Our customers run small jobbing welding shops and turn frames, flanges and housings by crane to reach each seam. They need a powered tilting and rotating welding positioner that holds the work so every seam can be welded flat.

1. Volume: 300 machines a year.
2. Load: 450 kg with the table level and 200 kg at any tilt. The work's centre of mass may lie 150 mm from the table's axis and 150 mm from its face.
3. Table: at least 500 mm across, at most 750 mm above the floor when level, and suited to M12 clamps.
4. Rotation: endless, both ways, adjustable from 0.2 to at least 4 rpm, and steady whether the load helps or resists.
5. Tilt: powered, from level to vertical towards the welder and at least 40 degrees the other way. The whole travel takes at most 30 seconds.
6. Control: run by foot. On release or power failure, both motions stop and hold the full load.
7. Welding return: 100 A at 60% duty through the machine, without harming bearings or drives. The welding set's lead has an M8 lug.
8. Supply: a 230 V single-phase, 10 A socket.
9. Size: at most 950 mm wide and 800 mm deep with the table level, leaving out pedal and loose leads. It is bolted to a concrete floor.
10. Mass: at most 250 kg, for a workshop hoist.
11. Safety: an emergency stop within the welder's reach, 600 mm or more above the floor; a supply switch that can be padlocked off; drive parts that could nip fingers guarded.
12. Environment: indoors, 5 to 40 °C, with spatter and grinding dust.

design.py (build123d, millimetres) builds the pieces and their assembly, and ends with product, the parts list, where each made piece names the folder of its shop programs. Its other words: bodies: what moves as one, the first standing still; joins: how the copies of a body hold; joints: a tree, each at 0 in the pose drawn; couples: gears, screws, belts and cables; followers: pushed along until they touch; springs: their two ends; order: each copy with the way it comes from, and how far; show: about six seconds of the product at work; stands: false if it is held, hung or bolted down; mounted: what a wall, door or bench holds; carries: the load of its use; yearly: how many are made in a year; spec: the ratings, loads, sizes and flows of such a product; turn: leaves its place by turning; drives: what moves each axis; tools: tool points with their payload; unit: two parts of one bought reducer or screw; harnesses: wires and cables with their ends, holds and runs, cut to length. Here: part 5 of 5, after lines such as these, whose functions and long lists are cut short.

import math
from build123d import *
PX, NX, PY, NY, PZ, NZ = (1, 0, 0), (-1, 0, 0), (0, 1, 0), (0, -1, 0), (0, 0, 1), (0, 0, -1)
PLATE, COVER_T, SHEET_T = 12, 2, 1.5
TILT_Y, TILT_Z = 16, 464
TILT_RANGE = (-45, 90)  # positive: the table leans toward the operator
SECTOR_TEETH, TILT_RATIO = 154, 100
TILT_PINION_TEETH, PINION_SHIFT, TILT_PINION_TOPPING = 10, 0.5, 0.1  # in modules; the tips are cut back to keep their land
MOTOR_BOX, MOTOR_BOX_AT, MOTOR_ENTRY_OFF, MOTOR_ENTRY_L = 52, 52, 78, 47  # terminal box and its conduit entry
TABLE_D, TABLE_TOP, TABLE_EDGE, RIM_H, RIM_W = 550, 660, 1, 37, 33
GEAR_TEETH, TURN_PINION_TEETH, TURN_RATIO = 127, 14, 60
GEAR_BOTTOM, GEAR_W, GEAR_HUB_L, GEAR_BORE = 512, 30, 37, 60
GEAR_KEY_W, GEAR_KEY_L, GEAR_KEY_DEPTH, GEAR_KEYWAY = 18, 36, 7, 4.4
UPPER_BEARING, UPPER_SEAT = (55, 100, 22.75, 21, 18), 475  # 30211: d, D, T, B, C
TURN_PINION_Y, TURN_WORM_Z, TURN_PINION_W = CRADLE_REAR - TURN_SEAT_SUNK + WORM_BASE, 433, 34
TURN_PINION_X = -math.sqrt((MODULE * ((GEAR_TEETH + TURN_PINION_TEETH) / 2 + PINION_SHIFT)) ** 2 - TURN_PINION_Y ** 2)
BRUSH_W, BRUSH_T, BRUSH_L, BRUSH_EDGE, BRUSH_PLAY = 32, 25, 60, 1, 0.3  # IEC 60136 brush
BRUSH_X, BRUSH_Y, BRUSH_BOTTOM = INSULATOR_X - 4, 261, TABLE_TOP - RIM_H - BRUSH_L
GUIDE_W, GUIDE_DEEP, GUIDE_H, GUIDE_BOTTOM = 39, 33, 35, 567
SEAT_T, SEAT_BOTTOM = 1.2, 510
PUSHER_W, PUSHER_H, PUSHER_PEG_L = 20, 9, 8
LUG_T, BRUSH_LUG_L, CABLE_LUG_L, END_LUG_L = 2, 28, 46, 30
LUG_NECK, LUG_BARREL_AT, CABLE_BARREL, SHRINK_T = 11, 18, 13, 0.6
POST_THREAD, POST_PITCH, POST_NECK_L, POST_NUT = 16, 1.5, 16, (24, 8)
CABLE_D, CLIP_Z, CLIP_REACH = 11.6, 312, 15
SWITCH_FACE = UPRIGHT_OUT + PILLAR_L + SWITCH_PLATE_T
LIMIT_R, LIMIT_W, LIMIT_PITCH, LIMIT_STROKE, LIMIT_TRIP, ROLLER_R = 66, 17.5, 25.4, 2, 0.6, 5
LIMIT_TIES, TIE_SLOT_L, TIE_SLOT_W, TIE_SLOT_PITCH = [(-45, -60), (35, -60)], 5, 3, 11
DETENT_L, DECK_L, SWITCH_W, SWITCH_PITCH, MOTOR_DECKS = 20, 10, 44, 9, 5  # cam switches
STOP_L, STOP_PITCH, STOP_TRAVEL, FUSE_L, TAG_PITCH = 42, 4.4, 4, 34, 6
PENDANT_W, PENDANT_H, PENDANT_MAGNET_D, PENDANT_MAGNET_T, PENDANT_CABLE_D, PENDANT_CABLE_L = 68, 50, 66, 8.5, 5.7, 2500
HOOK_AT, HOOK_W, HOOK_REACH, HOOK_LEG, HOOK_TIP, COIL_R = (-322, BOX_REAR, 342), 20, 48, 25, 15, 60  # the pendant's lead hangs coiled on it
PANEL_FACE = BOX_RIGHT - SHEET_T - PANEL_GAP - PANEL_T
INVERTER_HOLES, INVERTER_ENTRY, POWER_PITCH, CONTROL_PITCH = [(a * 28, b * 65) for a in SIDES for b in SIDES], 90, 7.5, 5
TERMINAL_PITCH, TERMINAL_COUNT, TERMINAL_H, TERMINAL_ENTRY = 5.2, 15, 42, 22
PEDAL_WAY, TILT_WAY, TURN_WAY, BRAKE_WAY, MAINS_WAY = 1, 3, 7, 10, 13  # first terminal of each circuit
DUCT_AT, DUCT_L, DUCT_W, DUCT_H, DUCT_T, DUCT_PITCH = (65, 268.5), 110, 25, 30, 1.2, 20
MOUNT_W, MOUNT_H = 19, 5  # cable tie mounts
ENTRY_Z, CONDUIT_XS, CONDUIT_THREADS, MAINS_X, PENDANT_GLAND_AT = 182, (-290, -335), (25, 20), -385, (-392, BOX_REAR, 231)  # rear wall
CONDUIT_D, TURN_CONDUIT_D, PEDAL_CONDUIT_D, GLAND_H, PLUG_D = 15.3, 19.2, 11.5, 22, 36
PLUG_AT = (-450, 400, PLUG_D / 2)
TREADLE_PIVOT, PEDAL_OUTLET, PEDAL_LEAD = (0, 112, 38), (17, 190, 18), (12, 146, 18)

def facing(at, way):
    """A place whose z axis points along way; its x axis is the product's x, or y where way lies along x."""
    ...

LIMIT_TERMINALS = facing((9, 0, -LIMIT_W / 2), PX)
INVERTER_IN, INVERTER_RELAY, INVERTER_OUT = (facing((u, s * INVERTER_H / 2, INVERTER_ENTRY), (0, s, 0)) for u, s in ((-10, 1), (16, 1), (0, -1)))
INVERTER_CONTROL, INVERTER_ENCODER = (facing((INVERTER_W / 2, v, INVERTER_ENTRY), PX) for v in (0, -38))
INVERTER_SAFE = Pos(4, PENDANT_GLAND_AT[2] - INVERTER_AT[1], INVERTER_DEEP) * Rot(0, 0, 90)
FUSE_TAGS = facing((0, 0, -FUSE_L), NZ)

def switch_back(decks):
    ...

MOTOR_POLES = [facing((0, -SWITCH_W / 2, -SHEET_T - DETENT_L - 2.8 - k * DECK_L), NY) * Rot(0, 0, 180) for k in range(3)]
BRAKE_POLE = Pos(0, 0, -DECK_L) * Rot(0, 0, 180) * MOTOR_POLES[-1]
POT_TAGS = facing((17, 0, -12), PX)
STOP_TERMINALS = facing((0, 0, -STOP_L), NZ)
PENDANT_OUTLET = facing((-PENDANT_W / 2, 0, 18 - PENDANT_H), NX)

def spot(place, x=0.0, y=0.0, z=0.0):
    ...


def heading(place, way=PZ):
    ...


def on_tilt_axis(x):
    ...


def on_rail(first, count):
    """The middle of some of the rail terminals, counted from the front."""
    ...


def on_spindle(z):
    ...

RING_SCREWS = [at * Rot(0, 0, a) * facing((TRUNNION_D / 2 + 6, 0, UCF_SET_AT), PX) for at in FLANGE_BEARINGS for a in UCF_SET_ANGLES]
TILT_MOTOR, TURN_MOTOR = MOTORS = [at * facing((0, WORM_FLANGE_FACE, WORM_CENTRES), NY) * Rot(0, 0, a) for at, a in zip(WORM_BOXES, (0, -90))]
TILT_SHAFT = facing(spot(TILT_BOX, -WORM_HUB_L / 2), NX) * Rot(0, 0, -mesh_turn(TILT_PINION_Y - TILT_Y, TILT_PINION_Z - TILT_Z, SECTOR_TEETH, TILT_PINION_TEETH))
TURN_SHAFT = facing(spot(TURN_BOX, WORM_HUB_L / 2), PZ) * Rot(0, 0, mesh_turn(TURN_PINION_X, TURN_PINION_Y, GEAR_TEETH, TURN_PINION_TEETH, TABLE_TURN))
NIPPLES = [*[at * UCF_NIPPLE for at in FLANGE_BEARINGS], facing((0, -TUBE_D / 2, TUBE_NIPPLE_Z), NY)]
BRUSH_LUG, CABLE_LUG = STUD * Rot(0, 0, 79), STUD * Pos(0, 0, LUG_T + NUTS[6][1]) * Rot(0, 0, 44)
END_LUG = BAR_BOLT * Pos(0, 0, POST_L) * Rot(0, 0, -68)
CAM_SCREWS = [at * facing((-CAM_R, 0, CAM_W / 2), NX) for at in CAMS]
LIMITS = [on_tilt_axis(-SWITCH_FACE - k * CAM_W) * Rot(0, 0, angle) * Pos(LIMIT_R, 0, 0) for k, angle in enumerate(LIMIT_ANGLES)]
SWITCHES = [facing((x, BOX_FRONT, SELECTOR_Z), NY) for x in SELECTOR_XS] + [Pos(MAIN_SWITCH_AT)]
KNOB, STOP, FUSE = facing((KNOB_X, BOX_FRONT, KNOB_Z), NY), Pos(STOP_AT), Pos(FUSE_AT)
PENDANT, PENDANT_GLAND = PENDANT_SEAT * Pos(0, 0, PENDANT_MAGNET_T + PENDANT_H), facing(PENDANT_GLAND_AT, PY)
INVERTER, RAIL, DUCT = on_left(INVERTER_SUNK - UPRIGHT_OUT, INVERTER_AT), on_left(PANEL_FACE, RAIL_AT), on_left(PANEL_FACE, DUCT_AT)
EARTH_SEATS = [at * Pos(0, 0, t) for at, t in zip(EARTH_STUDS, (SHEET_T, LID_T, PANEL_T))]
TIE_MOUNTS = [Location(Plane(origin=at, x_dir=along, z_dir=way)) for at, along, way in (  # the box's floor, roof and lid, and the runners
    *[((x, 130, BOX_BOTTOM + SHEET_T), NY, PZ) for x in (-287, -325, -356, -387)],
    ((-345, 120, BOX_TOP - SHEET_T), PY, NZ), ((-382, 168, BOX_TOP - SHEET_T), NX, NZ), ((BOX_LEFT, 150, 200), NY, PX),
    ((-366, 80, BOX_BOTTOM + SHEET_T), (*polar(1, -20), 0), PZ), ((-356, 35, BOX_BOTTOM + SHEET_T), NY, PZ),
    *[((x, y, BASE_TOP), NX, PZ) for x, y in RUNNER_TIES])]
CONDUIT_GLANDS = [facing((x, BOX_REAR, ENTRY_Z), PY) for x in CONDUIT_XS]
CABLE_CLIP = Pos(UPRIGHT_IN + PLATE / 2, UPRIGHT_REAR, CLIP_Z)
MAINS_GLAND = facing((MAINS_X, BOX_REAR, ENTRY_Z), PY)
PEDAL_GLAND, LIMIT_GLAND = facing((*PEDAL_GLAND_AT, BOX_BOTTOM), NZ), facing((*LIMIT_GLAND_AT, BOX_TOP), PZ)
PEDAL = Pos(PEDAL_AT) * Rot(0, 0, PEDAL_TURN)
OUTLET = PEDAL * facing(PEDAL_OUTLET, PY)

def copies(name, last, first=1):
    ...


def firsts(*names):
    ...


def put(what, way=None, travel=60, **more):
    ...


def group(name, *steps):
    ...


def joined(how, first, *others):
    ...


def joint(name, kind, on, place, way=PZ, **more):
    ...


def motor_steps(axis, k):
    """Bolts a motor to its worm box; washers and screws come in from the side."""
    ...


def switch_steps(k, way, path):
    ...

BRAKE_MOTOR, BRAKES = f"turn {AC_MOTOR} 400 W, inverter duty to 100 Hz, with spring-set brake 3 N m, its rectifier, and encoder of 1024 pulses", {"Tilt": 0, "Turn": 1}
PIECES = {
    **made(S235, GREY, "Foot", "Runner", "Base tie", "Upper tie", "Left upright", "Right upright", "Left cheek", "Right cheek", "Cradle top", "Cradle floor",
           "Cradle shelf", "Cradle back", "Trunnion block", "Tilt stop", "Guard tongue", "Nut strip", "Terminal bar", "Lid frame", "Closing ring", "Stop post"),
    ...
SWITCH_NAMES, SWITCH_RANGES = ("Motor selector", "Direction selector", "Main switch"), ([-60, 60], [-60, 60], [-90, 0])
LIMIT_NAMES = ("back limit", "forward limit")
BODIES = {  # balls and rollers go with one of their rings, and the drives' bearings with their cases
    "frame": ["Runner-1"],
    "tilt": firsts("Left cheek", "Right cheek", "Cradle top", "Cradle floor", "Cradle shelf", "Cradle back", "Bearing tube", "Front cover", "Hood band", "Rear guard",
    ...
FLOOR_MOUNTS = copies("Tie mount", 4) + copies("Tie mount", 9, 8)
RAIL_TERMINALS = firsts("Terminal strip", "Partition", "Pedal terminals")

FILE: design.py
JOINS = [  # welds are MIG fillets or stitches, and a V at the spindle's flange; the earth studs are self-clinching
    *joined("weld", "Runner-1", "Foot-1", "Foot-2", "Base tie-1", "Base tie-2", "Left upright-1"),
    *joined("weld", "Runner-2", "Foot-3", "Foot-4", "Base tie-1", "Base tie-2", "Right upright-1"),
    *joined("weld", "Left upright-1", *copies("Upper tie", 2), "Tilt stop-1"), *joined("weld", "Right upright-1", *copies("Upper tie", 2)),
    *joined("weld", "Left cheek-1", *firsts("Cradle floor", "Cradle shelf", "Cradle back", "Cradle top", "Trunnion block"), *copies("Tilt stop", 3, 2)),
    *joined("weld", "Right cheek-1", *firsts("Cradle floor", "Cradle shelf", "Cradle back", "Cradle top"), "Trunnion block-2"),
    *joined("weld", "Cradle floor-1", "Bearing tube-1", "Cradle back-1"), *joined("weld", "Cradle back-1", "Cradle top-1", "Guard tongue-1"),
    *joined("weld", "Cradle shelf-1", "Bearing tube-1", "Cradle back-1", *copies("Trunnion block", 2)),
    *joined("weld", "Hood band-1", "Front cover-1", *copies("Hood plate", 2)), *joined("weld", "Spindle-1", "Spindle flange-1"),
    *joined("weld", "Rear guard-1", "Guard floor-1", "Nut strip-1"),
    *joined("weld", "Bearing hood-1", "Bearing hood end-1", "Stop post-1"), *joined("weld", "Bearing hood end-1", "Stop post-1"), *joined("weld", "Terminal cover-1", "Terminal bar-1", *copies("Terminal side", 2)),
    *joined("weld", "Box shell-1", "Box back-1", "Lid frame-1", "Cable hook-1"), *joined("weld", "Box back-1", "Lid frame-1"),
    *joined("press", "Left upright-1", "Centring bush-1"), *joined("press", "Right upright-1", "Centring bush-2", "Pinion bearing-1"),
    *joined("press", "Right cheek-1", *copies("Sector dowel", 2)),
    *joined("press", "Bearing tube-1", *firsts("Upper cup", "Lower cup", "Upper seal", "Lower seal")), *joined("press", "Spindle-1", *firsts("Upper cone", "Lower cone")),
    *joined("press", "Potentiometer shaft-1", "Speed knob-1"),
    *joined("press", "Box shell-1", "Earth stud-1"), *joined("press", "Box lid-1", "Earth stud-2"), *joined("press", "Mounting panel-1", "Earth stud-3"),
    *joined("snap", "DIN rail-1", *RAIL_TERMINALS, *copies("End clamp", 2)), *joined("snap", "Duct-1", "Duct cover-1"),
    *joined("glue", "Box back-1", *FLOOR_MOUNTS), *joined("glue", "Box shell-1", *copies("Tie mount", 6, 5)), *joined("glue", "Box lid-1", "Tie mount-7", "Lid gasket-1"),
    *joined("glue", "Runner-1", "Tie mount-10", "Tie mount-12"), *joined("glue", "Runner-2", "Tie mount-11"),
    *[[frame, plate, "glue"] for frame, plate in zip(copies("Escutcheon", 2), copies("Legend plate", 2))],
    *joined("magnet", "Pendant magnet-1", "Stop post-1"),
]

JOINTS = [
    joint("tilt", "hinge", "frame", on_tilt_axis(0), range=list(TILT_RANGE)),
    joint("turn", "hinge", "tilt", Pos(0, 0, UPPER_SEAT)),
    joint("tilt pinion", "hinge", "frame", TILT_SHAFT, NZ),
    joint("turn pinion", "hinge", "tilt", TURN_SHAFT),
    joint("tilt rotor", "hinge", "frame", TILT_MOTOR),
    joint("turn rotor", "hinge", "tilt", TURN_MOTOR),
    joint("brush", "slide", "tilt", Pos(BRUSH_X, BRUSH_Y, GUIDE_BOTTOM + GUIDE_H / 2), range=[-5, 0]),  # its float on the rim; it also rises as it wears
    *[joint(name.lower(), "hinge", "frame", at, range=swing, holds_by=firsts(name, f"{name} spindle")) for name, at, swing in zip(SWITCH_NAMES, SWITCHES, SWITCH_RANGES)],
    *[joint(name, "slide", "frame", at * Pos(-10, 0, -LIMIT_W / 2), PX, range=[0, LIMIT_STROKE + 1]) for name, at in zip(LIMIT_NAMES, LIMITS)],
    joint("speed knob", "hinge", "frame", KNOB, range=[-150, 150], holds_by=firsts("Potentiometer", "Potentiometer shaft")),
    joint("stop button", "slide", "frame", STOP, NZ, range=[0, STOP_TRAVEL], holds_by=firsts("Stop switch", "Stop button")),
    joint("pendant stop button", "slide", "frame", PENDANT, NZ, range=[0, STOP_TRAVEL], holds_by=firsts("Pendant stop switch", "Pendant stop button")),
    joint("treadle", "hinge", "frame", PEDAL * Pos(TREADLE_PIVOT), PX, range=[0, 8], holds_by=firsts("Pedal base", "Pedal treadle")),  # its own spring returns it
]

OUT_OF_BOX, ROUND_BLOCK = [-220, 0, 0], [[0, -34, 0], [40, 0, 0], [0, -200, 0]]
REAR_GLANDS = ("Turn conduit gland", "Conduit gland", "Mains gland", "Pendant gland")
ORDER = [
    put(copies("Foot", 4)), put(copies("Runner", 2), PZ), put(copies("Base tie", 2), PZ),
    put(firsts("Left upright", "Right upright"), PZ), put(copies("Upper tie", 2), PZ, 420), put("Tilt stop-1", PX),
    put("Centring bush-1", NX), put(["Centring bush-2", "Pinion bearing-1"], PX),
    group("tilt shaft", put("Tilt pinion-1"), put("Pinion sleeve-1", PX, 140), put("Shaft key-1", heading(TILT_SHAFT, PX), 30)), put("@tilt shaft", NX, 150),
    group("tilt drive", *motor_steps("Tilt", 0)), put("@tilt drive", PX, 130),
    put("Shaft washer-1", PX), put("Shaft lock washer-1", PX), put("Shaft screw-1", PX),
    put("Reducer bracket-1", PX, 150),  # the worm box finds its place on the pinion's shaft, and the bracket is tightened to it last
    put(copies("Reducer nut", 2), path=[[-18, 0, 0], [0, -260, 0]]), put(copies("Reducer nut", 4, 3), PX),
    put(copies("Foot lock washer", 4), NZ, 40), put(copies("Tilt foot screw", 4), NZ, 40), put(copies("Bracket screw", 3), PX, 150),
    group("cradle",
          put("Cradle floor-1"), put("Bearing tube-1", PZ), put("Cradle shelf-1", PZ, 110), put("Cradle back-1", PY), put("Guard tongue-1", PY),
          put("Left cheek-1", NX), put("Right cheek-1", PX), put(copies("Trunnion block", 2), PZ, 150), put("Cradle top-1", PZ), put(copies("Tilt stop", 3, 2), NX),
          put(firsts("Upper cup", "Upper cone", "Upper rollers"), PZ, 120), put("Upper spacer-1", PZ, 100), put("Upper seal-1", PZ, 100),
          put("Spindle gear-1", NY, 280), put("Closing ring-1", PZ), put(copies("Closing screw", 4), PZ),
          group("turn drive", *motor_steps("Turn", 1),
                group("turn shaft", put("Turn pinion-1"), put("Shaft key-2", heading(TURN_SHAFT, PX), 40)), put("@turn shaft", PZ, 120),
                put("Shaft washer-2", NZ), put("Shaft lock washer-2", NZ), put("Shaft screw-2", NZ)),
          put("@turn drive", path=[list(12 * Vector(TURN_PINION_X, TURN_PINION_Y).normalized()), [0, 200, 0]]),
          put(copies("Reducer nut", 6, 5), NZ, 90), put(copies("Reducer nut", 8, 7), path=[[0, 0, 20], [0, 200, 0]]),
          put([f"Foot lock washer-{k}" for k in (5, 6, 8)], NY, 220), put("Foot lock washer-7", path=ROUND_BLOCK),
          put([f"Turn foot screw-{k}" for k in (1, 2, 4)], NY, 220), put("Turn foot screw-3", path=ROUND_BLOCK),
          group("spindle", put("Spindle-1"), put("Spindle flange-1", PZ), put("Gear key-1", heading(on_spindle(0), PX), 90)), put("@spindle", PZ, 260),
          put(firsts("Lower cup", "Lower cone", "Lower rollers"), NZ), put("Lower seal-1", NZ), put("Lower spacer-1", NZ),
          put("Preload shim-1", NZ), put("End washer-1", NZ), put("End lock washer-1", NZ), put("End screw-1", NZ),
          put(copies("Sector dowel", 2), PX), put("Sector-1", PX), put(copies("Sector screw", 4), PX)),
    put("@cradle", path=[[0, 0, 60], [0, 20, 0], [0, 0, 280]]),
    *[step for k, way in ((1, NX), (2, PX)) for step in (  # each stock housing finds its place on the centred trunnion, and is tightened while the hoist still bears the cradle
        put(f"Trunnion-{k}", way, 110), put(f"Trunnion screw-{k}", NY, 120),
        put([f"{name}-{k}" for name in ("Flange bearing", "Bearing race", "Bearing balls", "Bearing ring")] + copies("Bearing shield", 2 * k, 2 * k - 1), way, 100),
        put(copies("Bearing washer", 4 * k, 4 * k - 3), way, 80), put(copies("Bearing screw", 4 * k, 4 * k - 3), way, 110))],
    *[put(f"Ring screw-{k}", heading(at), 30) for k, at in enumerate(RING_SCREWS, 1)],
    *[put(f"Grease nipple-{k}", heading(at), 30) for k, at in enumerate(NIPPLES, 1)],
    group("front cover", put("Hood band-1"), put("Hood plate-1", NZ), put("Hood plate-2", PZ), put("Front cover-1", PY)),
    put("@front cover", NY, 180), put(copies("Cover screw", 7), NY, 170),
    group("rear guard", put("Rear guard-1"), put("Nut strip-1", PZ), put("Guard floor-1", NZ)), put("@rear guard", PY, 190), put(copies("Guard screw", 3), PY),
    group("brush holder", put("Brush insulator-1"), put("Spring seat-1", PY), put(copies("Seat screw", 2), PY), put("Brush guide-1", PY),
          put(copies("Guide washer", 2), NY), put(copies("Guide screw", 2), NY), put("Brush spring-1", PZ, 110), put("Brush pusher-1", PZ, 80), put("Brush-1", PZ),
          put("Lug screw-1", NY), put("Brush lug-1", PY), put("Contact nut-1", PY), put(firsts("Cable lug", "Lug sleeve"), PY), put("Lug washer-1", PY), put("Lug nut-1", PY)),
    put("@brush holder", PY), put(copies("Insulator washer", 2), PY), put(copies("Insulator screw", 2), PY),
    group("return terminal", put("Terminal bar-1"), put("Terminal cover-1", NY), put(copies("Terminal side", 2), NY), put("Terminal insulator-1", NX), put(copies("Bar screw", 2), NX),
          put("Terminal post-1", path=[[0, -POST_NECK_L - 2, 0], [0, 0, -60]]), put("Post nut-1", PY), put("End lug-1", NZ), put("Terminal stud-1", PY),
          put("Terminal nut-1", path=[[0, -15, 0], [0, 0, -60]]), put("Terminal washer-1", PY), put("Wing nut-1", PY)),
    put("@return terminal", PX, 150), put(copies("Pad screw", 2), PX, 120),
    put("Cable clip-1", PY, 200), put("Clip screw-1", PY, 200),
    put("Table-1", PZ), put(copies("Table screw", 6), PZ, 100),
    put(copies("Pillar", 3), NX, 100), put("Limit plate-1", NX), put(copies("Pillar screw", 3), NX, 110),
    *[step for k, at in enumerate(CAM_SCREWS, 1) for step in (put(f"Limit cam-{k}", NX), put(f"Cam screw-{k}", heading(at), 30))], put(copies("Limit spacer", 2), NX),
    *[put([f"Limit switch-{k}", f"Limit plunger-{k}"], NX) for k in (1, 2)], put(copies("Limit screw", 2) + copies("Long limit screw", 2), NX),
    group("control box", put("Box shell-1"), put("Earth stud-1", PY), put("Box back-1", NZ, 220), put("Lid frame-1", NX), put("Cable hook-1", PY)), put("@control box", NX, 120),
    put("Hanger screw-1", path=[[-30, 0, 0], [0, 20, 0], OUT_OF_BOX]), put(copies("Hanger screw", 3, 2), NX, 200),
    put("Inverter-1", NX, 200), put(copies("Inverter screw", 4), NX, 200),

    group("panel", put("Mounting panel-1"), put("Earth stud-3", PX), put(firsts("DIN rail", "Duct"), NX, 130),
          put(copies("Rail screw", 2) + copies("Duct screw", 2) + copies("Board post", 4), NX, 130),
          *[put(copy, NX) for copy in RAIL_TERMINALS], put(copies("End clamp", 2), NX), put("Relay board-1", NX), put(copies("Board screw", 4), NX)),
    put(copies("Panel spacer", 4), NX, 200), put("@panel", NX, 200), put(copies("Box screw", 4), NX, 200),
    put(FLOOR_MOUNTS, path=[[0, 0, 10], OUT_OF_BOX]), put(copies("Tie mount", 6, 5), path=[[0, 0, -20], OUT_OF_BOX]), put(copies("Tie mount", 12, 10), PZ),
    put(firsts(*REAR_GLANDS), PY), put([f"{name} nut-1" for name in REAR_GLANDS], path=[[0, -20, 0], OUT_OF_BOX]),
    put("Pedal gland-1", NZ, 30), put("Pedal gland nut-1", PZ, 20), put("Limit gland-1", PZ, 12), put("Limit gland nut-1", NZ, 20),
    *[step for k in (2, 1) for step in switch_steps(k, NY, [[0, 30, 0], [-20, 0, 0], [0, 15, 0], OUT_OF_BOX])],
    put(firsts("Potentiometer", "Potentiometer shaft"), path=[[0, 35, 0], OUT_OF_BOX]), put("Knob dial-1", NY), put("Potentiometer nut-1", NY), put(firsts("Speed knob", "Knob cap"), NY),
    *switch_steps(3, PZ, [[0, 0, -36], OUT_OF_BOX]), put(firsts("Stop switch", "Stop button", "Fuse holder"), PZ),
    put(firsts("Stop nut", "Fuse nut"), path=[[0, 0, -STOP_L], OUT_OF_BOX]),
    put(firsts("Pedal base", "Pedal treadle", "Pedal guard", "Pedal switch", "Pedal outlet") + copies("Pedal foot", 4) + copies("Pedal screw", 4), NY, 200),
    put("Mains plug-1", PY),
    put("Duct cover-1", path=[[-30, 0, 0], [0, 8, 0], OUT_OF_BOX]), put("Earth washer-3", NX, 200), put("Earth nut-3", NX, 200), put("Earth washer-1", NY, 20), put("Earth nut-1", NY, 20),
    group("bearing hood", put("Bearing hood-1"), put("Bearing hood end-1", NX), put("Stop post-1", NX)),
    put("@bearing hood", path=[[0, 0, 45], [-120, 0, 0]]), put(copies("Hood screw", 4), NX, 110),
    put(firsts("Pendant magnet", "Pendant stop switch", "Pendant stop button"), NX),
    group("lid", put("Box lid-1"), put("Earth stud-2", NX), put(["Lid gasket-1", "Tie mount-7", "Earth washer-2"], PX), put("Earth nut-2", PX)),
    put("@lid", NX, 80), put(copies("Lid screw", 6), NX),
    put(copies("Floor washer", 4), PZ), put(copies("Floor bolt", 4), PZ),
]


def lead(copy, at, out, **more):
    return {"on": copy, "by": "lead", "at": list(at), "out": list(out), **more}


def row(copy, place, pitch, by="ferrule"):
    """Wire ends in a row along the place's x."""
    return {"on": copy, "by": by, "at": spot(place), "out": heading(place), "row": heading(place, PX), "pitch": pitch}


def rail_terminals(first, count, side=-1):
    """The lower (-1) or upper (1) side of some of the rail terminals."""
    mouth = on_rail(first, count) * facing((0, side * TERMINAL_H / 2, TERMINAL_ENTRY), (0, side, 0))
    return {**row("Pedal terminals-1" if first < TILT_WAY else "Terminal strip-1", mouth, TERMINAL_PITCH), "row": list(PY)}


def earth_ring(k, out):
    return {"on": f"Earth stud-{k}", "by": "ring M5", "at": spot(EARTH_SEATS[k - 1]), "out": list(out), "row": heading(EARTH_SEATS[k - 1])}


def tied(k, d, **more):
    """A bundle d across on a tie mount."""
    return {"tie": f"Tie mount-{k}", "at": spot(TIE_MOUNTS[k - 1], z=MOUNT_H + d / 2), "along": heading(TIE_MOUNTS[k - 1], PX), **more}


def in_box(deep, y, z):
    """A point that far in front of the mounting panel."""
    return [PANEL_FACE - deep, y, z]


def breakout(at, along):
    return {"at": list(at), "along": list(along)}


def in_gland(copy, place):
    return {"by": copy, "at": spot(place, z=8), "along": heading(place, NZ)}


def wires(size, amps, *links):
    return [[net, start, end, size, amps] for net, start, end in links]


def half_turn(centre, radius, start):
    """The way of a cable that lies round a centre."""
    return [list(Vector(centre) + polar(radius, start + 45 * k)) for k in range(5)]


def field_cable(name, end, way, gland, inside, first, kind, d, cores, cover=None, **holds):
    """A cable from a unit outside, through its gland, to the rail terminals."""
    return {"name": name, "after": "Mains plug-1", "ends": {"unit": end, "rail": rail_terminals(first, len(cores))}, "holds": {"gland": gland, **holds},
            "runs": [{"via": ["unit", *way, "gland"], **({"cover": cover} if cover else {})}, ["gland", *inside, "rail"]],
            "cables": [{"kind": kind, "d": d, "from": "unit", "to": "rail",
                        "cores": [[net, str(k), str(k), colour, amps] for k, (net, colour, amps) in enumerate(cores, 1)]}]}


def motor_cable(axis, place, entry, way, k, inside, first, d, bore, **holds):
    end = lead(f"{axis} motor-1", spot(place, 0, -MOTOR_ENTRY_OFF, entry * MOTOR_ENTRY_L - MOTOR_BOX_AT), heading(place, (0, 0, entry)))
    cores = [(f"{axis.upper()}_{phase}", colour, MOTOR_AMPS) for phase, colour in zip("UVW", ("brown", "black", "grey"))]
    cores += [("BRAKE", "white", BRAKE_AMPS), ("N2", "blue", BRAKE_AMPS)] * BRAKES[axis] + [("PE", "green-yellow", 0)]
    return field_cable(f"{axis} motor", end, way, in_gland(f"{REAR_GLANDS[k - 1]}-1", CONDUIT_GLANDS[k - 1]), inside, first, f"{len(cores)}x0.75 flex cable", d, cores,
                       f"conduit {bore}", **holds)


def with_encoder(harness, inside):
    """The encoder's screened cable shares the motor's conduit, and leaves it on the box's floor for the inverter."""
    first = len(harness["cables"][0]["cores"])
    cores = [[f"ENCODER_{net}", str(first + k), str(k), colour, CONTROL_AMPS] for k, (net, colour) in enumerate((("24V", "brown"), ("0V", "white"), ("A", "green"), ("B", "yellow")), 1)]
    return {**harness, "ends": {**harness["ends"], "inverter": row("Inverter-1", INVERTER * INVERTER_ENCODER, CONTROL_PITCH)},
            "runs": [*harness["runs"], ["floor", *inside, "inverter"]],
            "cables": [*harness["cables"], {"kind": "4x0.14 screened flex cable", "d": 4.4, "from": "unit", "to": "inverter", "cores": cores}]}


# Supply: 230 V single phase, 5 A, by cord to terminals 13 to 15, then main switch, 6.3 A fuse and both poles of the stop button to the inverter.
# Motors: the inverter's 3 x 230 V, 2 A, go through the motor selector to terminals 3 to 5 (tilt) or 7 to 9 (turn), then by 0.75 cores in conduit.
# Encoder: 24 V and two tracks between the inverter and the turn motor, by a screened cable in that motor's conduit.
# Brake: 230 V, 0.1 A, from behind the stop button through the selector's turn position and the inverter's brake relay to terminals 10 and 11,
# and by two more cores of the turn motor's cable to its rectifier. The relay closes only once the motor is magnetised, its current is proved in all
# three phases and the knob asks for 0.5 Hz or more; the encoder loop then has full torque from standstill, and keeps it for 0.3 s after the relay opens.
# Either stop button, power cut, inverter fault, a speed error of 50 rpm, selector, knob at zero and released pedal each set the brake.
# Pendant stop: its two contacts open the inverter's two safe-torque-off inputs, 24 V, which takes the torque off both motors and drops the brake relay.
# Control: the inverter's unearthed 24 V, 30 mA, feeds the relay board and the motor selector's last pole. In the tilt position each limit switch feeds
# one direction's relay, and a third relay holds the inverter's tilt settings, whether it runs or rests. The direction selector and the pedal
# (terminals 1, 2), in series, return one direction's coil to 0 V.
# The potentiometer lies on the inverter's 10 V input.
# Heat: 20 W of the inverter's 25 go through its cold plate into the upright, which rises 16 K there; the sealed box's air rises 7 K.
# Earth: terminals 6, 12 and 13 clamp the rail; wires go on to the panel, which is screwed to the frame, the inverter, the box and its lid.
MAINS_AMPS, MOTOR_AMPS, BRAKE_AMPS, CONTROL_AMPS, RETURN_AMPS = 5, 2, 0.1, 0.03, 120
FEED_WIRE, RETURN_WIRE = "0.5 mm2 red", "0.5 mm2 white"  # the 24 V side and the 0 V side; blue is kept for the neutral
IN_DUCT = [in_box(14, DUCT_AT[0] + u, DUCT_AT[1] - 3) for u in (-57, -34, -14, 34)]
HANK = [*half_turn((-150, 257, 52), 22, -90), *half_turn((-310, 257, 57), 22, 90), *half_turn((-165, 257, 63), 22, -90)]
PEDAL_LOOP = half_turn((-235, 315, 80), 62, -90)[3::-1]  # the spare lead is stowed on the base in a releasable tie
PENDANT_COIL = [spot(facing(HOOK_AT, NY) * Pos(0, PENDANT_CABLE_D - COIL_R), *polar(COIL_R, 180 + 45 * k), 0.9 * k - 40) for k in range(39)]
BRUSH_LEADS = [  # side of the brush, place across it, free length, way
    (1, -1, 88, [[12, 255, 538], [30, 255, 526]]), (1, 1, 98, [[12, 271, 535], [28, 268, 520]]),
    (-1, -1, 140, [[-30, 259, 545], [-22, 285, 536], [10, 287, 530], [32, 268, 530]]), (-1, 1, 104, [[-18, 276, 545], [0, 280, 539], [22, 273, 540]])]
HARNESSES = [
    *[{"name": f"Brush lead {k}", "after": "Insulator screw-2",
       "ends": {"brush": lead("Brush-1", (BRUSH_X + s * (BRUSH_W / 2 - 2.5), BRUSH_Y + 6 * e, BRUSH_BOTTOM + 3), NZ),
                "lug": lead("Brush lug-1", spot(BRUSH_LUG, BRUSH_LUG_L, 2.9 * s * -e, 6 - 2.9 * s), heading(BRUSH_LUG, PX))},
       "runs": [{"via": ["brush", length, *way, "lug"], "cover": "braid"}], "wires": [["WELD", "brush.1", "lug.1", "6 mm2 flex black", RETURN_AMPS / 4]]}
      for k, (s, e, length, way) in enumerate(BRUSH_LEADS, 1)],
    {"name": "Welding return", "after": "Clip screw-1",
     "ends": {"stud": lead("Cable lug-1", spot(CABLE_LUG, CABLE_LUG_L, 0, CABLE_BARREL / 2), heading(CABLE_LUG, PX)),
              "bar": lead("End lug-1", spot(END_LUG, END_LUG_L, 0, CABLE_BARREL / 2), heading(END_LUG, PX))},
     "holds": {"clip": {"by": "Cable clip-1", "at": spot(CABLE_CLIP, y=SHEET_T + CABLE_D / 2), "along": list(PX)}},
     "runs": [["stud", 770, [92, 272, 515], [95, 345, 430], [60, 345, 300], [140, 255, 290], "clip", 172, [272, 238, 320], [294, 241, 343], [322, 230, 341], [330, 206, 331], [319, 185, 338], "bar"]],
     "wires": [["WELD", "stud.1", "bar.1", "50 mm2 flex black", RETURN_AMPS]]},
    with_encoder(motor_cable("Turn", TURN_MOTOR, 1, [1000, [-100, 215, 352], [-140, 170, 320], [-105, 135, 265], [-35, 135, 195], [0, 200, 140], [-35, 285, 105],
                                                     [-155, 325, 90], [-272, 305, 140]],
                             1, [102, "floor", 130, in_box(20, 72, 162), in_box(22, 44, 163)], TURN_WAY, 7.6, 14, floor=tied(1, 10.5)),
                 [150, in_box(32, 92, 176), in_box(50, 80, 192), in_box(68, 92, 210)]),
    motor_cable("Tilt", TILT_MOTOR, -1, [228, [312, 310, 150], [278, 316, 80], "right", 450, "left", 280, [-290, 326, 65], [-333, 318, 140]],
                2, [110, "floor", 150, in_box(50, 45, 162)], TILT_WAY, 6.4, 11, floor=tied(2, 6.4), right=tied(11, CONDUIT_D), left=tied(10, CONDUIT_D)),
    field_cable("Mains cord", lead("Mains plug-1", PLUG_AT, NY), [1320, [-442, 330, 18], [-405, 268, 32], [-350, 240, 46], [-285, 235, 52], *HANK, [-330, 280, 75], [-380, 300, 130]],
                in_gland("Mains gland-1", MAINS_GLAND), [105, "floor", 62, "bend", 112, in_box(60, 66, 164), in_box(32, 54, 166)], MAINS_WAY,
                "3x1 flex cable", 6.3, [("PE", "green-yellow", 0), ("N", "blue", MAINS_AMPS), ("L", "brown", MAINS_AMPS)],
                floor=tied(4, 6.3), bend=tied(8, 6.3)),
    field_cable("Pedal", lead("Pedal switch-1", spot(PEDAL, *PEDAL_LEAD), heading(OUTLET)),
                [53, "outlet", 470, [-352, 70, 24], [-345, 200, 45], [-335, 320, 58], [-300, 372, 58], "stowed", 590, *PEDAL_LOOP, [-275, 200, 60], [-287, 40, 75]],
                in_gland("Pedal gland-1", PEDAL_GLAND), [45], PEDAL_WAY,
                "2x0.75 flex cable", 5.8, [("GND", "blue", CONTROL_AMPS), ("PEDAL", "brown", CONTROL_AMPS)], "conduit 8",
                outlet=in_gland("Pedal outlet-1", OUTLET), stowed=tied(12, PEDAL_CONDUIT_D)),
    {"name": "Pendant stop", "after": "Pendant stop button-1",
     "ends": {"unit": lead("Pendant stop switch-1", spot(PENDANT * PENDANT_OUTLET, z=GLAND_H), PY), "inverter": row("Inverter-1", INVERTER * INVERTER_SAFE, CONTROL_PITCH, "spring")},
     "holds": {"gland": in_gland("Pendant gland-1", PENDANT_GLAND)},
     "runs": [["unit", PENDANT_CABLE_L, [-372, 150, 585], [-378, 225, 500], [-383, 258, 390], *PENDANT_COIL, [-400, 238, 318], [-420, 285, 268], [-398, 282, 234], "gland"],
              ["gland", 94, in_box(123, 175, PENDANT_GLAND_AT[2]), "inverter"]],
     "cables": [{"kind": "4x0.5 flex cable", "d": PENDANT_CABLE_D, "from": "unit", "to": "inverter",
                 "cores": [[f"SAFE_{net}", str(k), str(k), colour, CONTROL_AMPS] for k, (net, colour) in enumerate((("FEED_1", "brown"), ("1", "white"), ("FEED_2", "black"), ("2", "grey")), 1)]}]},
    {"name": "Limit switches", "after": "Mains plug-1",
     "ends": {"board": {"board": "Relay board-1", "ref": "J4"},
              **{name: row(f"Limit switch-{k}", at * LIMIT_TERMINALS, SWITCH_PITCH) for k, (name, at) in enumerate(zip(("back", "forward"), LIMITS), 1)}},
     "holds": {"gland": in_gland("Limit gland-1", LIMIT_GLAND), "fork": breakout(spot(LIMIT_GLAND, z=30), PZ),
               **{f"tie {k}": {"tie": "Limit plate-1", "at": [-SWITCH_FACE - 1.5, TILT_Y + u, TILT_Z + v], "along": list(NY)} for k, (u, v) in enumerate(LIMIT_TIES, 1)}},
     "runs": [["board", 100, in_box(22, 124, 321), in_box(48, 112, 322), "gland"], {"via": ["gland", 22, "fork"], "cover": "sleeve"},
              ["fork", 60, [-323, 104, 418], "forward"], ["fork", 65, [-313, 80, 402], "tie 2", 82, "tie 1", 75, [-309, -55, 405], [-310, -69, 422], "back"]],
     "wires": wires(FEED_WIRE, CONTROL_AMPS, ("FORWARD_CLEAR", "board.1", "forward.2"), ("TILT", "board.2", "forward.1"),
                    ("TILT", "board.3", "back.1"), ("BACK_CLEAR", "board.4", "back.2"))},
    {"name": "Control wiring", "after": "Mains plug-1",
     "ends": {**{ref: {"board": "Relay board-1", "ref": ref} for ref in ("J1", "J2", "J3")},
              "inverter": row("Inverter-1", INVERTER * INVERTER_CONTROL, CONTROL_PITCH), "pedal": rail_terminals(PEDAL_WAY, 2, 1),
              "motor": row("Motor selector-1", SWITCHES[0] * switch_back(MOTOR_DECKS), SWITCH_PITCH),
              "direction": row("Direction selector-1", SWITCHES[1] * switch_back(1), SWITCH_PITCH), "speed": row("Potentiometer-1", KNOB * POT_TAGS, TAG_PITCH, "solder")},
     "holds": {name: breakout(at, PY) for name, at in zip(("mouth", "to J3", "to J2", "to J1"), IN_DUCT)},
     "runs": [{"via": ["mouth", 23, "to J3", 20, "to J2", 48, "to J1"], "in": "Duct-1"},
              *[{"via": [f"to {ref}", 31, in_box(13, DUCT_AT[0] + k * DUCT_PITCH, DUCT_AT[1] + DUCT_W / 2), ref], "in": "Duct-1"} for k, ref in ((-1, "J3"), (0, "J2"), (1, "J1"))],
              ["to J1", 101, in_box(20, 122, 265), in_box(45, 124, 262), in_box(66, 115, 258), "inverter"],
              ["mouth", 35, in_box(19, -7, 256), "pedal"], ["mouth", 46, "direction"], ["mouth", 125, in_box(30, -8, 284), in_box(62, 24, 286), in_box(88, 32, 278), "motor"],
              {"via": ["mouth", 110, in_box(28, -20, 250), in_box(55, -42, 230), "speed"], "cover": "twisted"}],
     "wires": [*wires(FEED_WIRE, CONTROL_AMPS, ("+24V", "inverter.1", "J1.1"),
                      *[(net, f"J3.{k}", f"motor.{k}") for k, net in enumerate(("TILT", "FUSED", "TURN"), 1)]),
               *wires(RETURN_WIRE, CONTROL_AMPS, *[(net, f"inverter.{k}", f"J1.{k}") for k, net in enumerate(("GND", "FWD", "REV", "SLOW"), 2)],
                      ("GND", "J2.1", "pedal.1"), ("PEDAL", "J2.2", "pedal.2"),
                      *[(net, f"J3.{k + 3}", f"direction.{k}") for k, net in enumerate(("GO_FWD", "PEDAL", "GO_REV"), 1)]),
               *[[net, f"inverter.{k + 5}", f"speed.{k}", f"0.5 mm2 {colour}", 0.001] for k, (net, colour) in enumerate((("+10V", "orange"), ("SPEED", "violet"), ("AGND", "grey")), 1)]]},
    {"name": "Motor wiring", "after": "Mains plug-1",
     "ends": {"inverter": row("Inverter-1", INVERTER * INVERTER_OUT, POWER_PITCH), "turn": rail_terminals(TURN_WAY, 3, 1), "tilt": rail_terminals(TILT_WAY, 3, 1),
              "selector": {"on": "Motor selector-1", "by": "ferrule", "at": spot(SWITCHES[0] * MOTOR_POLES[1]), "out": list(NZ),
                           "pins": {way + phase: spot(SWITCHES[0] * at, k * SWITCH_PITCH) for phase, at in zip("UVW", MOTOR_POLES) for k, way in ((-1, "tilt_"), (0, ""), (1, "turn_"))}}},
     "holds": {"floor": tied(3, 4.8), "front": tied(9, 4.8), "fork": breakout(in_box(52, 18, 250), PX)},
     "runs": [{"via": ["inverter", 62, "floor", 105, in_box(88, 80, 177), "front", 120, in_box(102, -10, 195), "selector"], "cover": "ties"},
              {"via": ["selector", 90, in_box(92, -10, 226), in_box(76, 10, 232), "fork"], "cover": "ties"}, ["fork", 38, "turn"], ["fork", 40, "tilt"]],
     "wires": wires("0.75 mm2 black", MOTOR_AMPS, *[(phase, f"inverter.{k}", f"selector.{phase}") for k, phase in enumerate("UVW", 1)],
                    *[(f"{way.upper()}_{phase}", f"selector.{way}_{phase}", f"{way}.{k}") for way in ("turn", "tilt") for k, phase in enumerate("UVW", 1)])},
    {"name": "Mains wiring", "after": "Duct cover-1",
     "ends": {"rail": rail_terminals(MAINS_WAY - 1, 4, 1), "inverter": row("Inverter-1", INVERTER * INVERTER_IN, POWER_PITCH),
              "main": row("Main switch-1", SWITCHES[2] * switch_back(1), SWITCH_PITCH), "fuse": row("Fuse holder-1", FUSE * FUSE_TAGS, TAG_PITCH, "solder"),
              "stop": row("Stop switch-1", STOP * STOP_TERMINALS, STOP_PITCH), "box": earth_ring(1, PZ), "lid": earth_ring(2, PY), "panel": earth_ring(3, (0, -0.707, 0.707)),
              "selector": row("Motor selector-1", SWITCHES[0] * BRAKE_POLE, SWITCH_PITCH), "relay": row("Inverter-1", INVERTER * INVERTER_RELAY, POWER_PITCH),
              "brake": rail_terminals(BRAKE_WAY, 2, 1)},
     "holds": {"fork": breakout(in_box(50, 66, 251), (-0.707, 0.707, 0)), "roof 1": tied(5, 7.6), "roof 2": tied(6, 6.2), "on lid": tied(7, 2.6),
               "hub": breakout(in_box(104, 66, 256), (-0.707, 0, 0.707))},
     "runs": [["rail", 42, "fork"], ["brake", 47, "fork"], ["fork", 70, in_box(32, 66, 246), "panel"],
              {"via": ["fork", 130, in_box(76, 88, 285), in_box(80, 96, 330), "roof 1", 79, in_box(79, 164, 345), "inverter"], "cover": "ties"},
              ["roof 1", 52, in_box(77, 144, 342), "relay"],
              ["roof 1", 75, in_box(88, 160, 350), "roof 2", 90, in_box(138, 190, 340), in_box(132, 214, 325), "box"],
              ["roof 2", 215, in_box(144, 192, 315), in_box(144, 198, 240), in_box(145, 182, 203), "on lid", 70, in_box(135, 128, 182), "lid"],
              {"via": ["fork", 65, in_box(78, 72, 246), "hub"], "cover": "ties"},
              ["hub", 90, in_box(126, 96, 284), "main"], ["hub", 75, "fuse"], ["hub", 85, in_box(128, 38, 278), "stop"],
              ["hub", 140, in_box(104, 52, 305), in_box(99, 18, 330), "selector"]],
     "wires": [*wires("1 mm2 brown", MAINS_AMPS, ("L", "rail.4", "main.1"), ("L1", "main.2", "fuse.1"), ("L2", "fuse.2", "stop.1"), ("L3", "stop.2", "inverter.1")),
               *wires("1 mm2 brown", BRAKE_AMPS, ("L3", "stop.2", "selector.1"), ("L4", "selector.2", "relay.1"), ("BRAKE", "relay.2", "brake.1")),
               *wires("1 mm2 blue", BRAKE_AMPS, ("N2", "stop.4", "brake.2")),  # twin ferrules at the stop button
               *wires("1 mm2 blue", MAINS_AMPS, ("N", "rail.3", "main.3"), ("N1", "main.4", "stop.3"), ("N2", "stop.4", "inverter.2")),
               *wires("1 mm2 green-yellow", 0, ("PE", "rail.1", "box.1"), ("PE", "box.1", "lid.1"), ("PE", "rail.2", "panel.1"), ("PE", "panel.1", "inverter.3"))]},
]

# Tilt: 1.7 N m at the motor, worm box 46%, spur stage on needles 96%; the worm locks itself. At its worst angle the full load asks 68 N m of a
# worm box that gives 55 without end and 69 in short duty, 25 s a stroke. Tilt settings: 50 Hz without encoder; a trip at 71 N m on the worm box, so that
# an overload or a jam stops the motor; 3.3 N m at the motor for the 0.5 s of the start, as the worm gives 23% from rest; a stop in 0.5 s, 1.4 degrees
# past a limit switch.
# Turn: 544 to 1, worm box 60%, spur stage 96%. Turn settings: speed loop closed by the encoder, 0 to 95 Hz for 0 to 5 rpm; 400 W give 440 N m at top speed,
# and below it the torque is limited to 590, the worm box's 68 N m: 1.9 N m at the motor, and its rated 2.7 under 5 Hz, as the worm gives 32% from rest.
# The full load asks 42 N m of the worm box and 1.2 to 1.7 of the running motor, which it gives without its fan's help. The worm may run back once it
# turns, so the brake holds it, with 1630 N m at the table before friction.
DRIVE_TORQUE = {"tilt": 1050, "turn": 440}
LOAD_TORQUE = {"tilt": 1000, "turn": 370}  # 250 kg, 150 off the table's face and 150 off its axis; the tilt's with table and cradle

product = {
    "name": "Tilting rotary welding positioner, 500 kg",
    "yearly": 300,
    "pieces": PIECES,
    "bodies": BODIES,
    "joins": JOINS,
    "joints": JOINTS,
    "couples": [
        {"follows": "tilt pinion", "drive": "tilt", "ratio": -SECTOR_TEETH / TILT_PINION_TEETH, "between": firsts("Tilt pinion", "Sector")},
        {"follows": "turn pinion", "drive": "turn", "ratio": -GEAR_TEETH / TURN_PINION_TEETH, "between": firsts("Turn pinion", "Spindle gear")},
        {"follows": "tilt rotor", "drive": "tilt pinion", "ratio": TILT_RATIO, "between": firsts("Tilt worm", "Tilt worm rim"), "unit": True},
        {"follows": "turn rotor", "drive": "turn pinion", "ratio": TURN_RATIO, "between": firsts("Turn worm", "Turn worm rim"), "unit": True},
    ],
    "followers": [{"joint": "brush", "between": firsts("Brush", "Table"), "toward": 1},
                  *[{"joint": name, "between": [f"Limit plunger-{k}", f"Limit cam-{k}"], "toward": -1} for k, name in enumerate(LIMIT_NAMES, 1)]],
    "springs": [{"copy": "Brush spring-1", "from": ["tilt", [BRUSH_X, BRUSH_Y, SEAT_BOTTOM + SEAT_T]], "to": ["brush", [BRUSH_X, BRUSH_Y, BRUSH_BOTTOM - PUSHER_H]]}],
    "drives": [{"joint": "tilt", "by": firsts("Tilt motor", "Tilt motor shaft"), "rated": DRIVE_TORQUE["tilt"], "peak": 1120, "speed": 5.5, "brake": False},
               {"joint": "turn", "by": firsts("Turn motor", "Turn motor shaft"), "rated": DRIVE_TORQUE["turn"], "peak": 590, "speed": 30, "brake": True}],
    "tools": [{"on": "Table-1", "at": [0, 0, TABLE_TOP], "payload_kg": 500}],  # rated 500 kg with the table level and 250 kg with it upright
    "carries": [{"on": ["Table-1"], "newtons": 4900}],
    "stands": False,  # it stands by itself, but is anchored for loads that lie off centre
    "mounted": copies("Foot", 4) + copies("Floor bolt", 4),
    "harnesses": HARNESSES,
    "order": ORDER,
    "show": [{"move": {"motor selector": -60, "direction selector": 60}, "seconds": 0.4}, {"move": {"treadle": 8}, "seconds": 0.2},
             {"move": {"tilt": 90}, "seconds": 1.6}, {"move": {"motor selector": 60, "speed knob": -90}, "seconds": 0.4},
             {"move": {"turn": 360}, "seconds": 2, "steady": True}, {"move": {"motor selector": -60, "direction selector": -60}, "seconds": 0.3},
             {"move": {"tilt": -45}, "seconds": 1.6}],
    "spec": {"grams": 220000,
             "size": [None, None, TABLE_TOP], "volts": 230, "watts": 400,
             "loads": [{"on": "Table-1", "newtons": 4900, "way": list(NZ), "at": [0, 0, TABLE_TOP]},
                       *[{"joint": name, "newton_metres": torque} for name, torque in LOAD_TORQUE.items()]],
             "work": [{"drive": name, "by": "motor", "out": name, "travel": travel, "newtons": 1000 * LOAD_TORQUE[name], "rated": 1000 * DRIVE_TORQUE[name]}
                      for name, travel in (("tilt", TILT_RANGE[1] - TILT_RANGE[0]), ("turn", 360))],
             "mates": [["Left upright-1", "UCF 208 frame"], ["Right upright-1", "UCF 208 frame"], ["Tilt pinion-1", "keyed shaft 25"], ["Turn pinion-1", "keyed shaft 25"],
                       ["Spindle-1", "keyed shaft 60", [0, 0, GEAR_BOTTOM + GEAR_KEY_L - GEAR_KEY_W / 2], list(NZ)], ["Spindle gear-1", "keyed hub 60"], ["Box shell-1", "22 hole"]]},
}
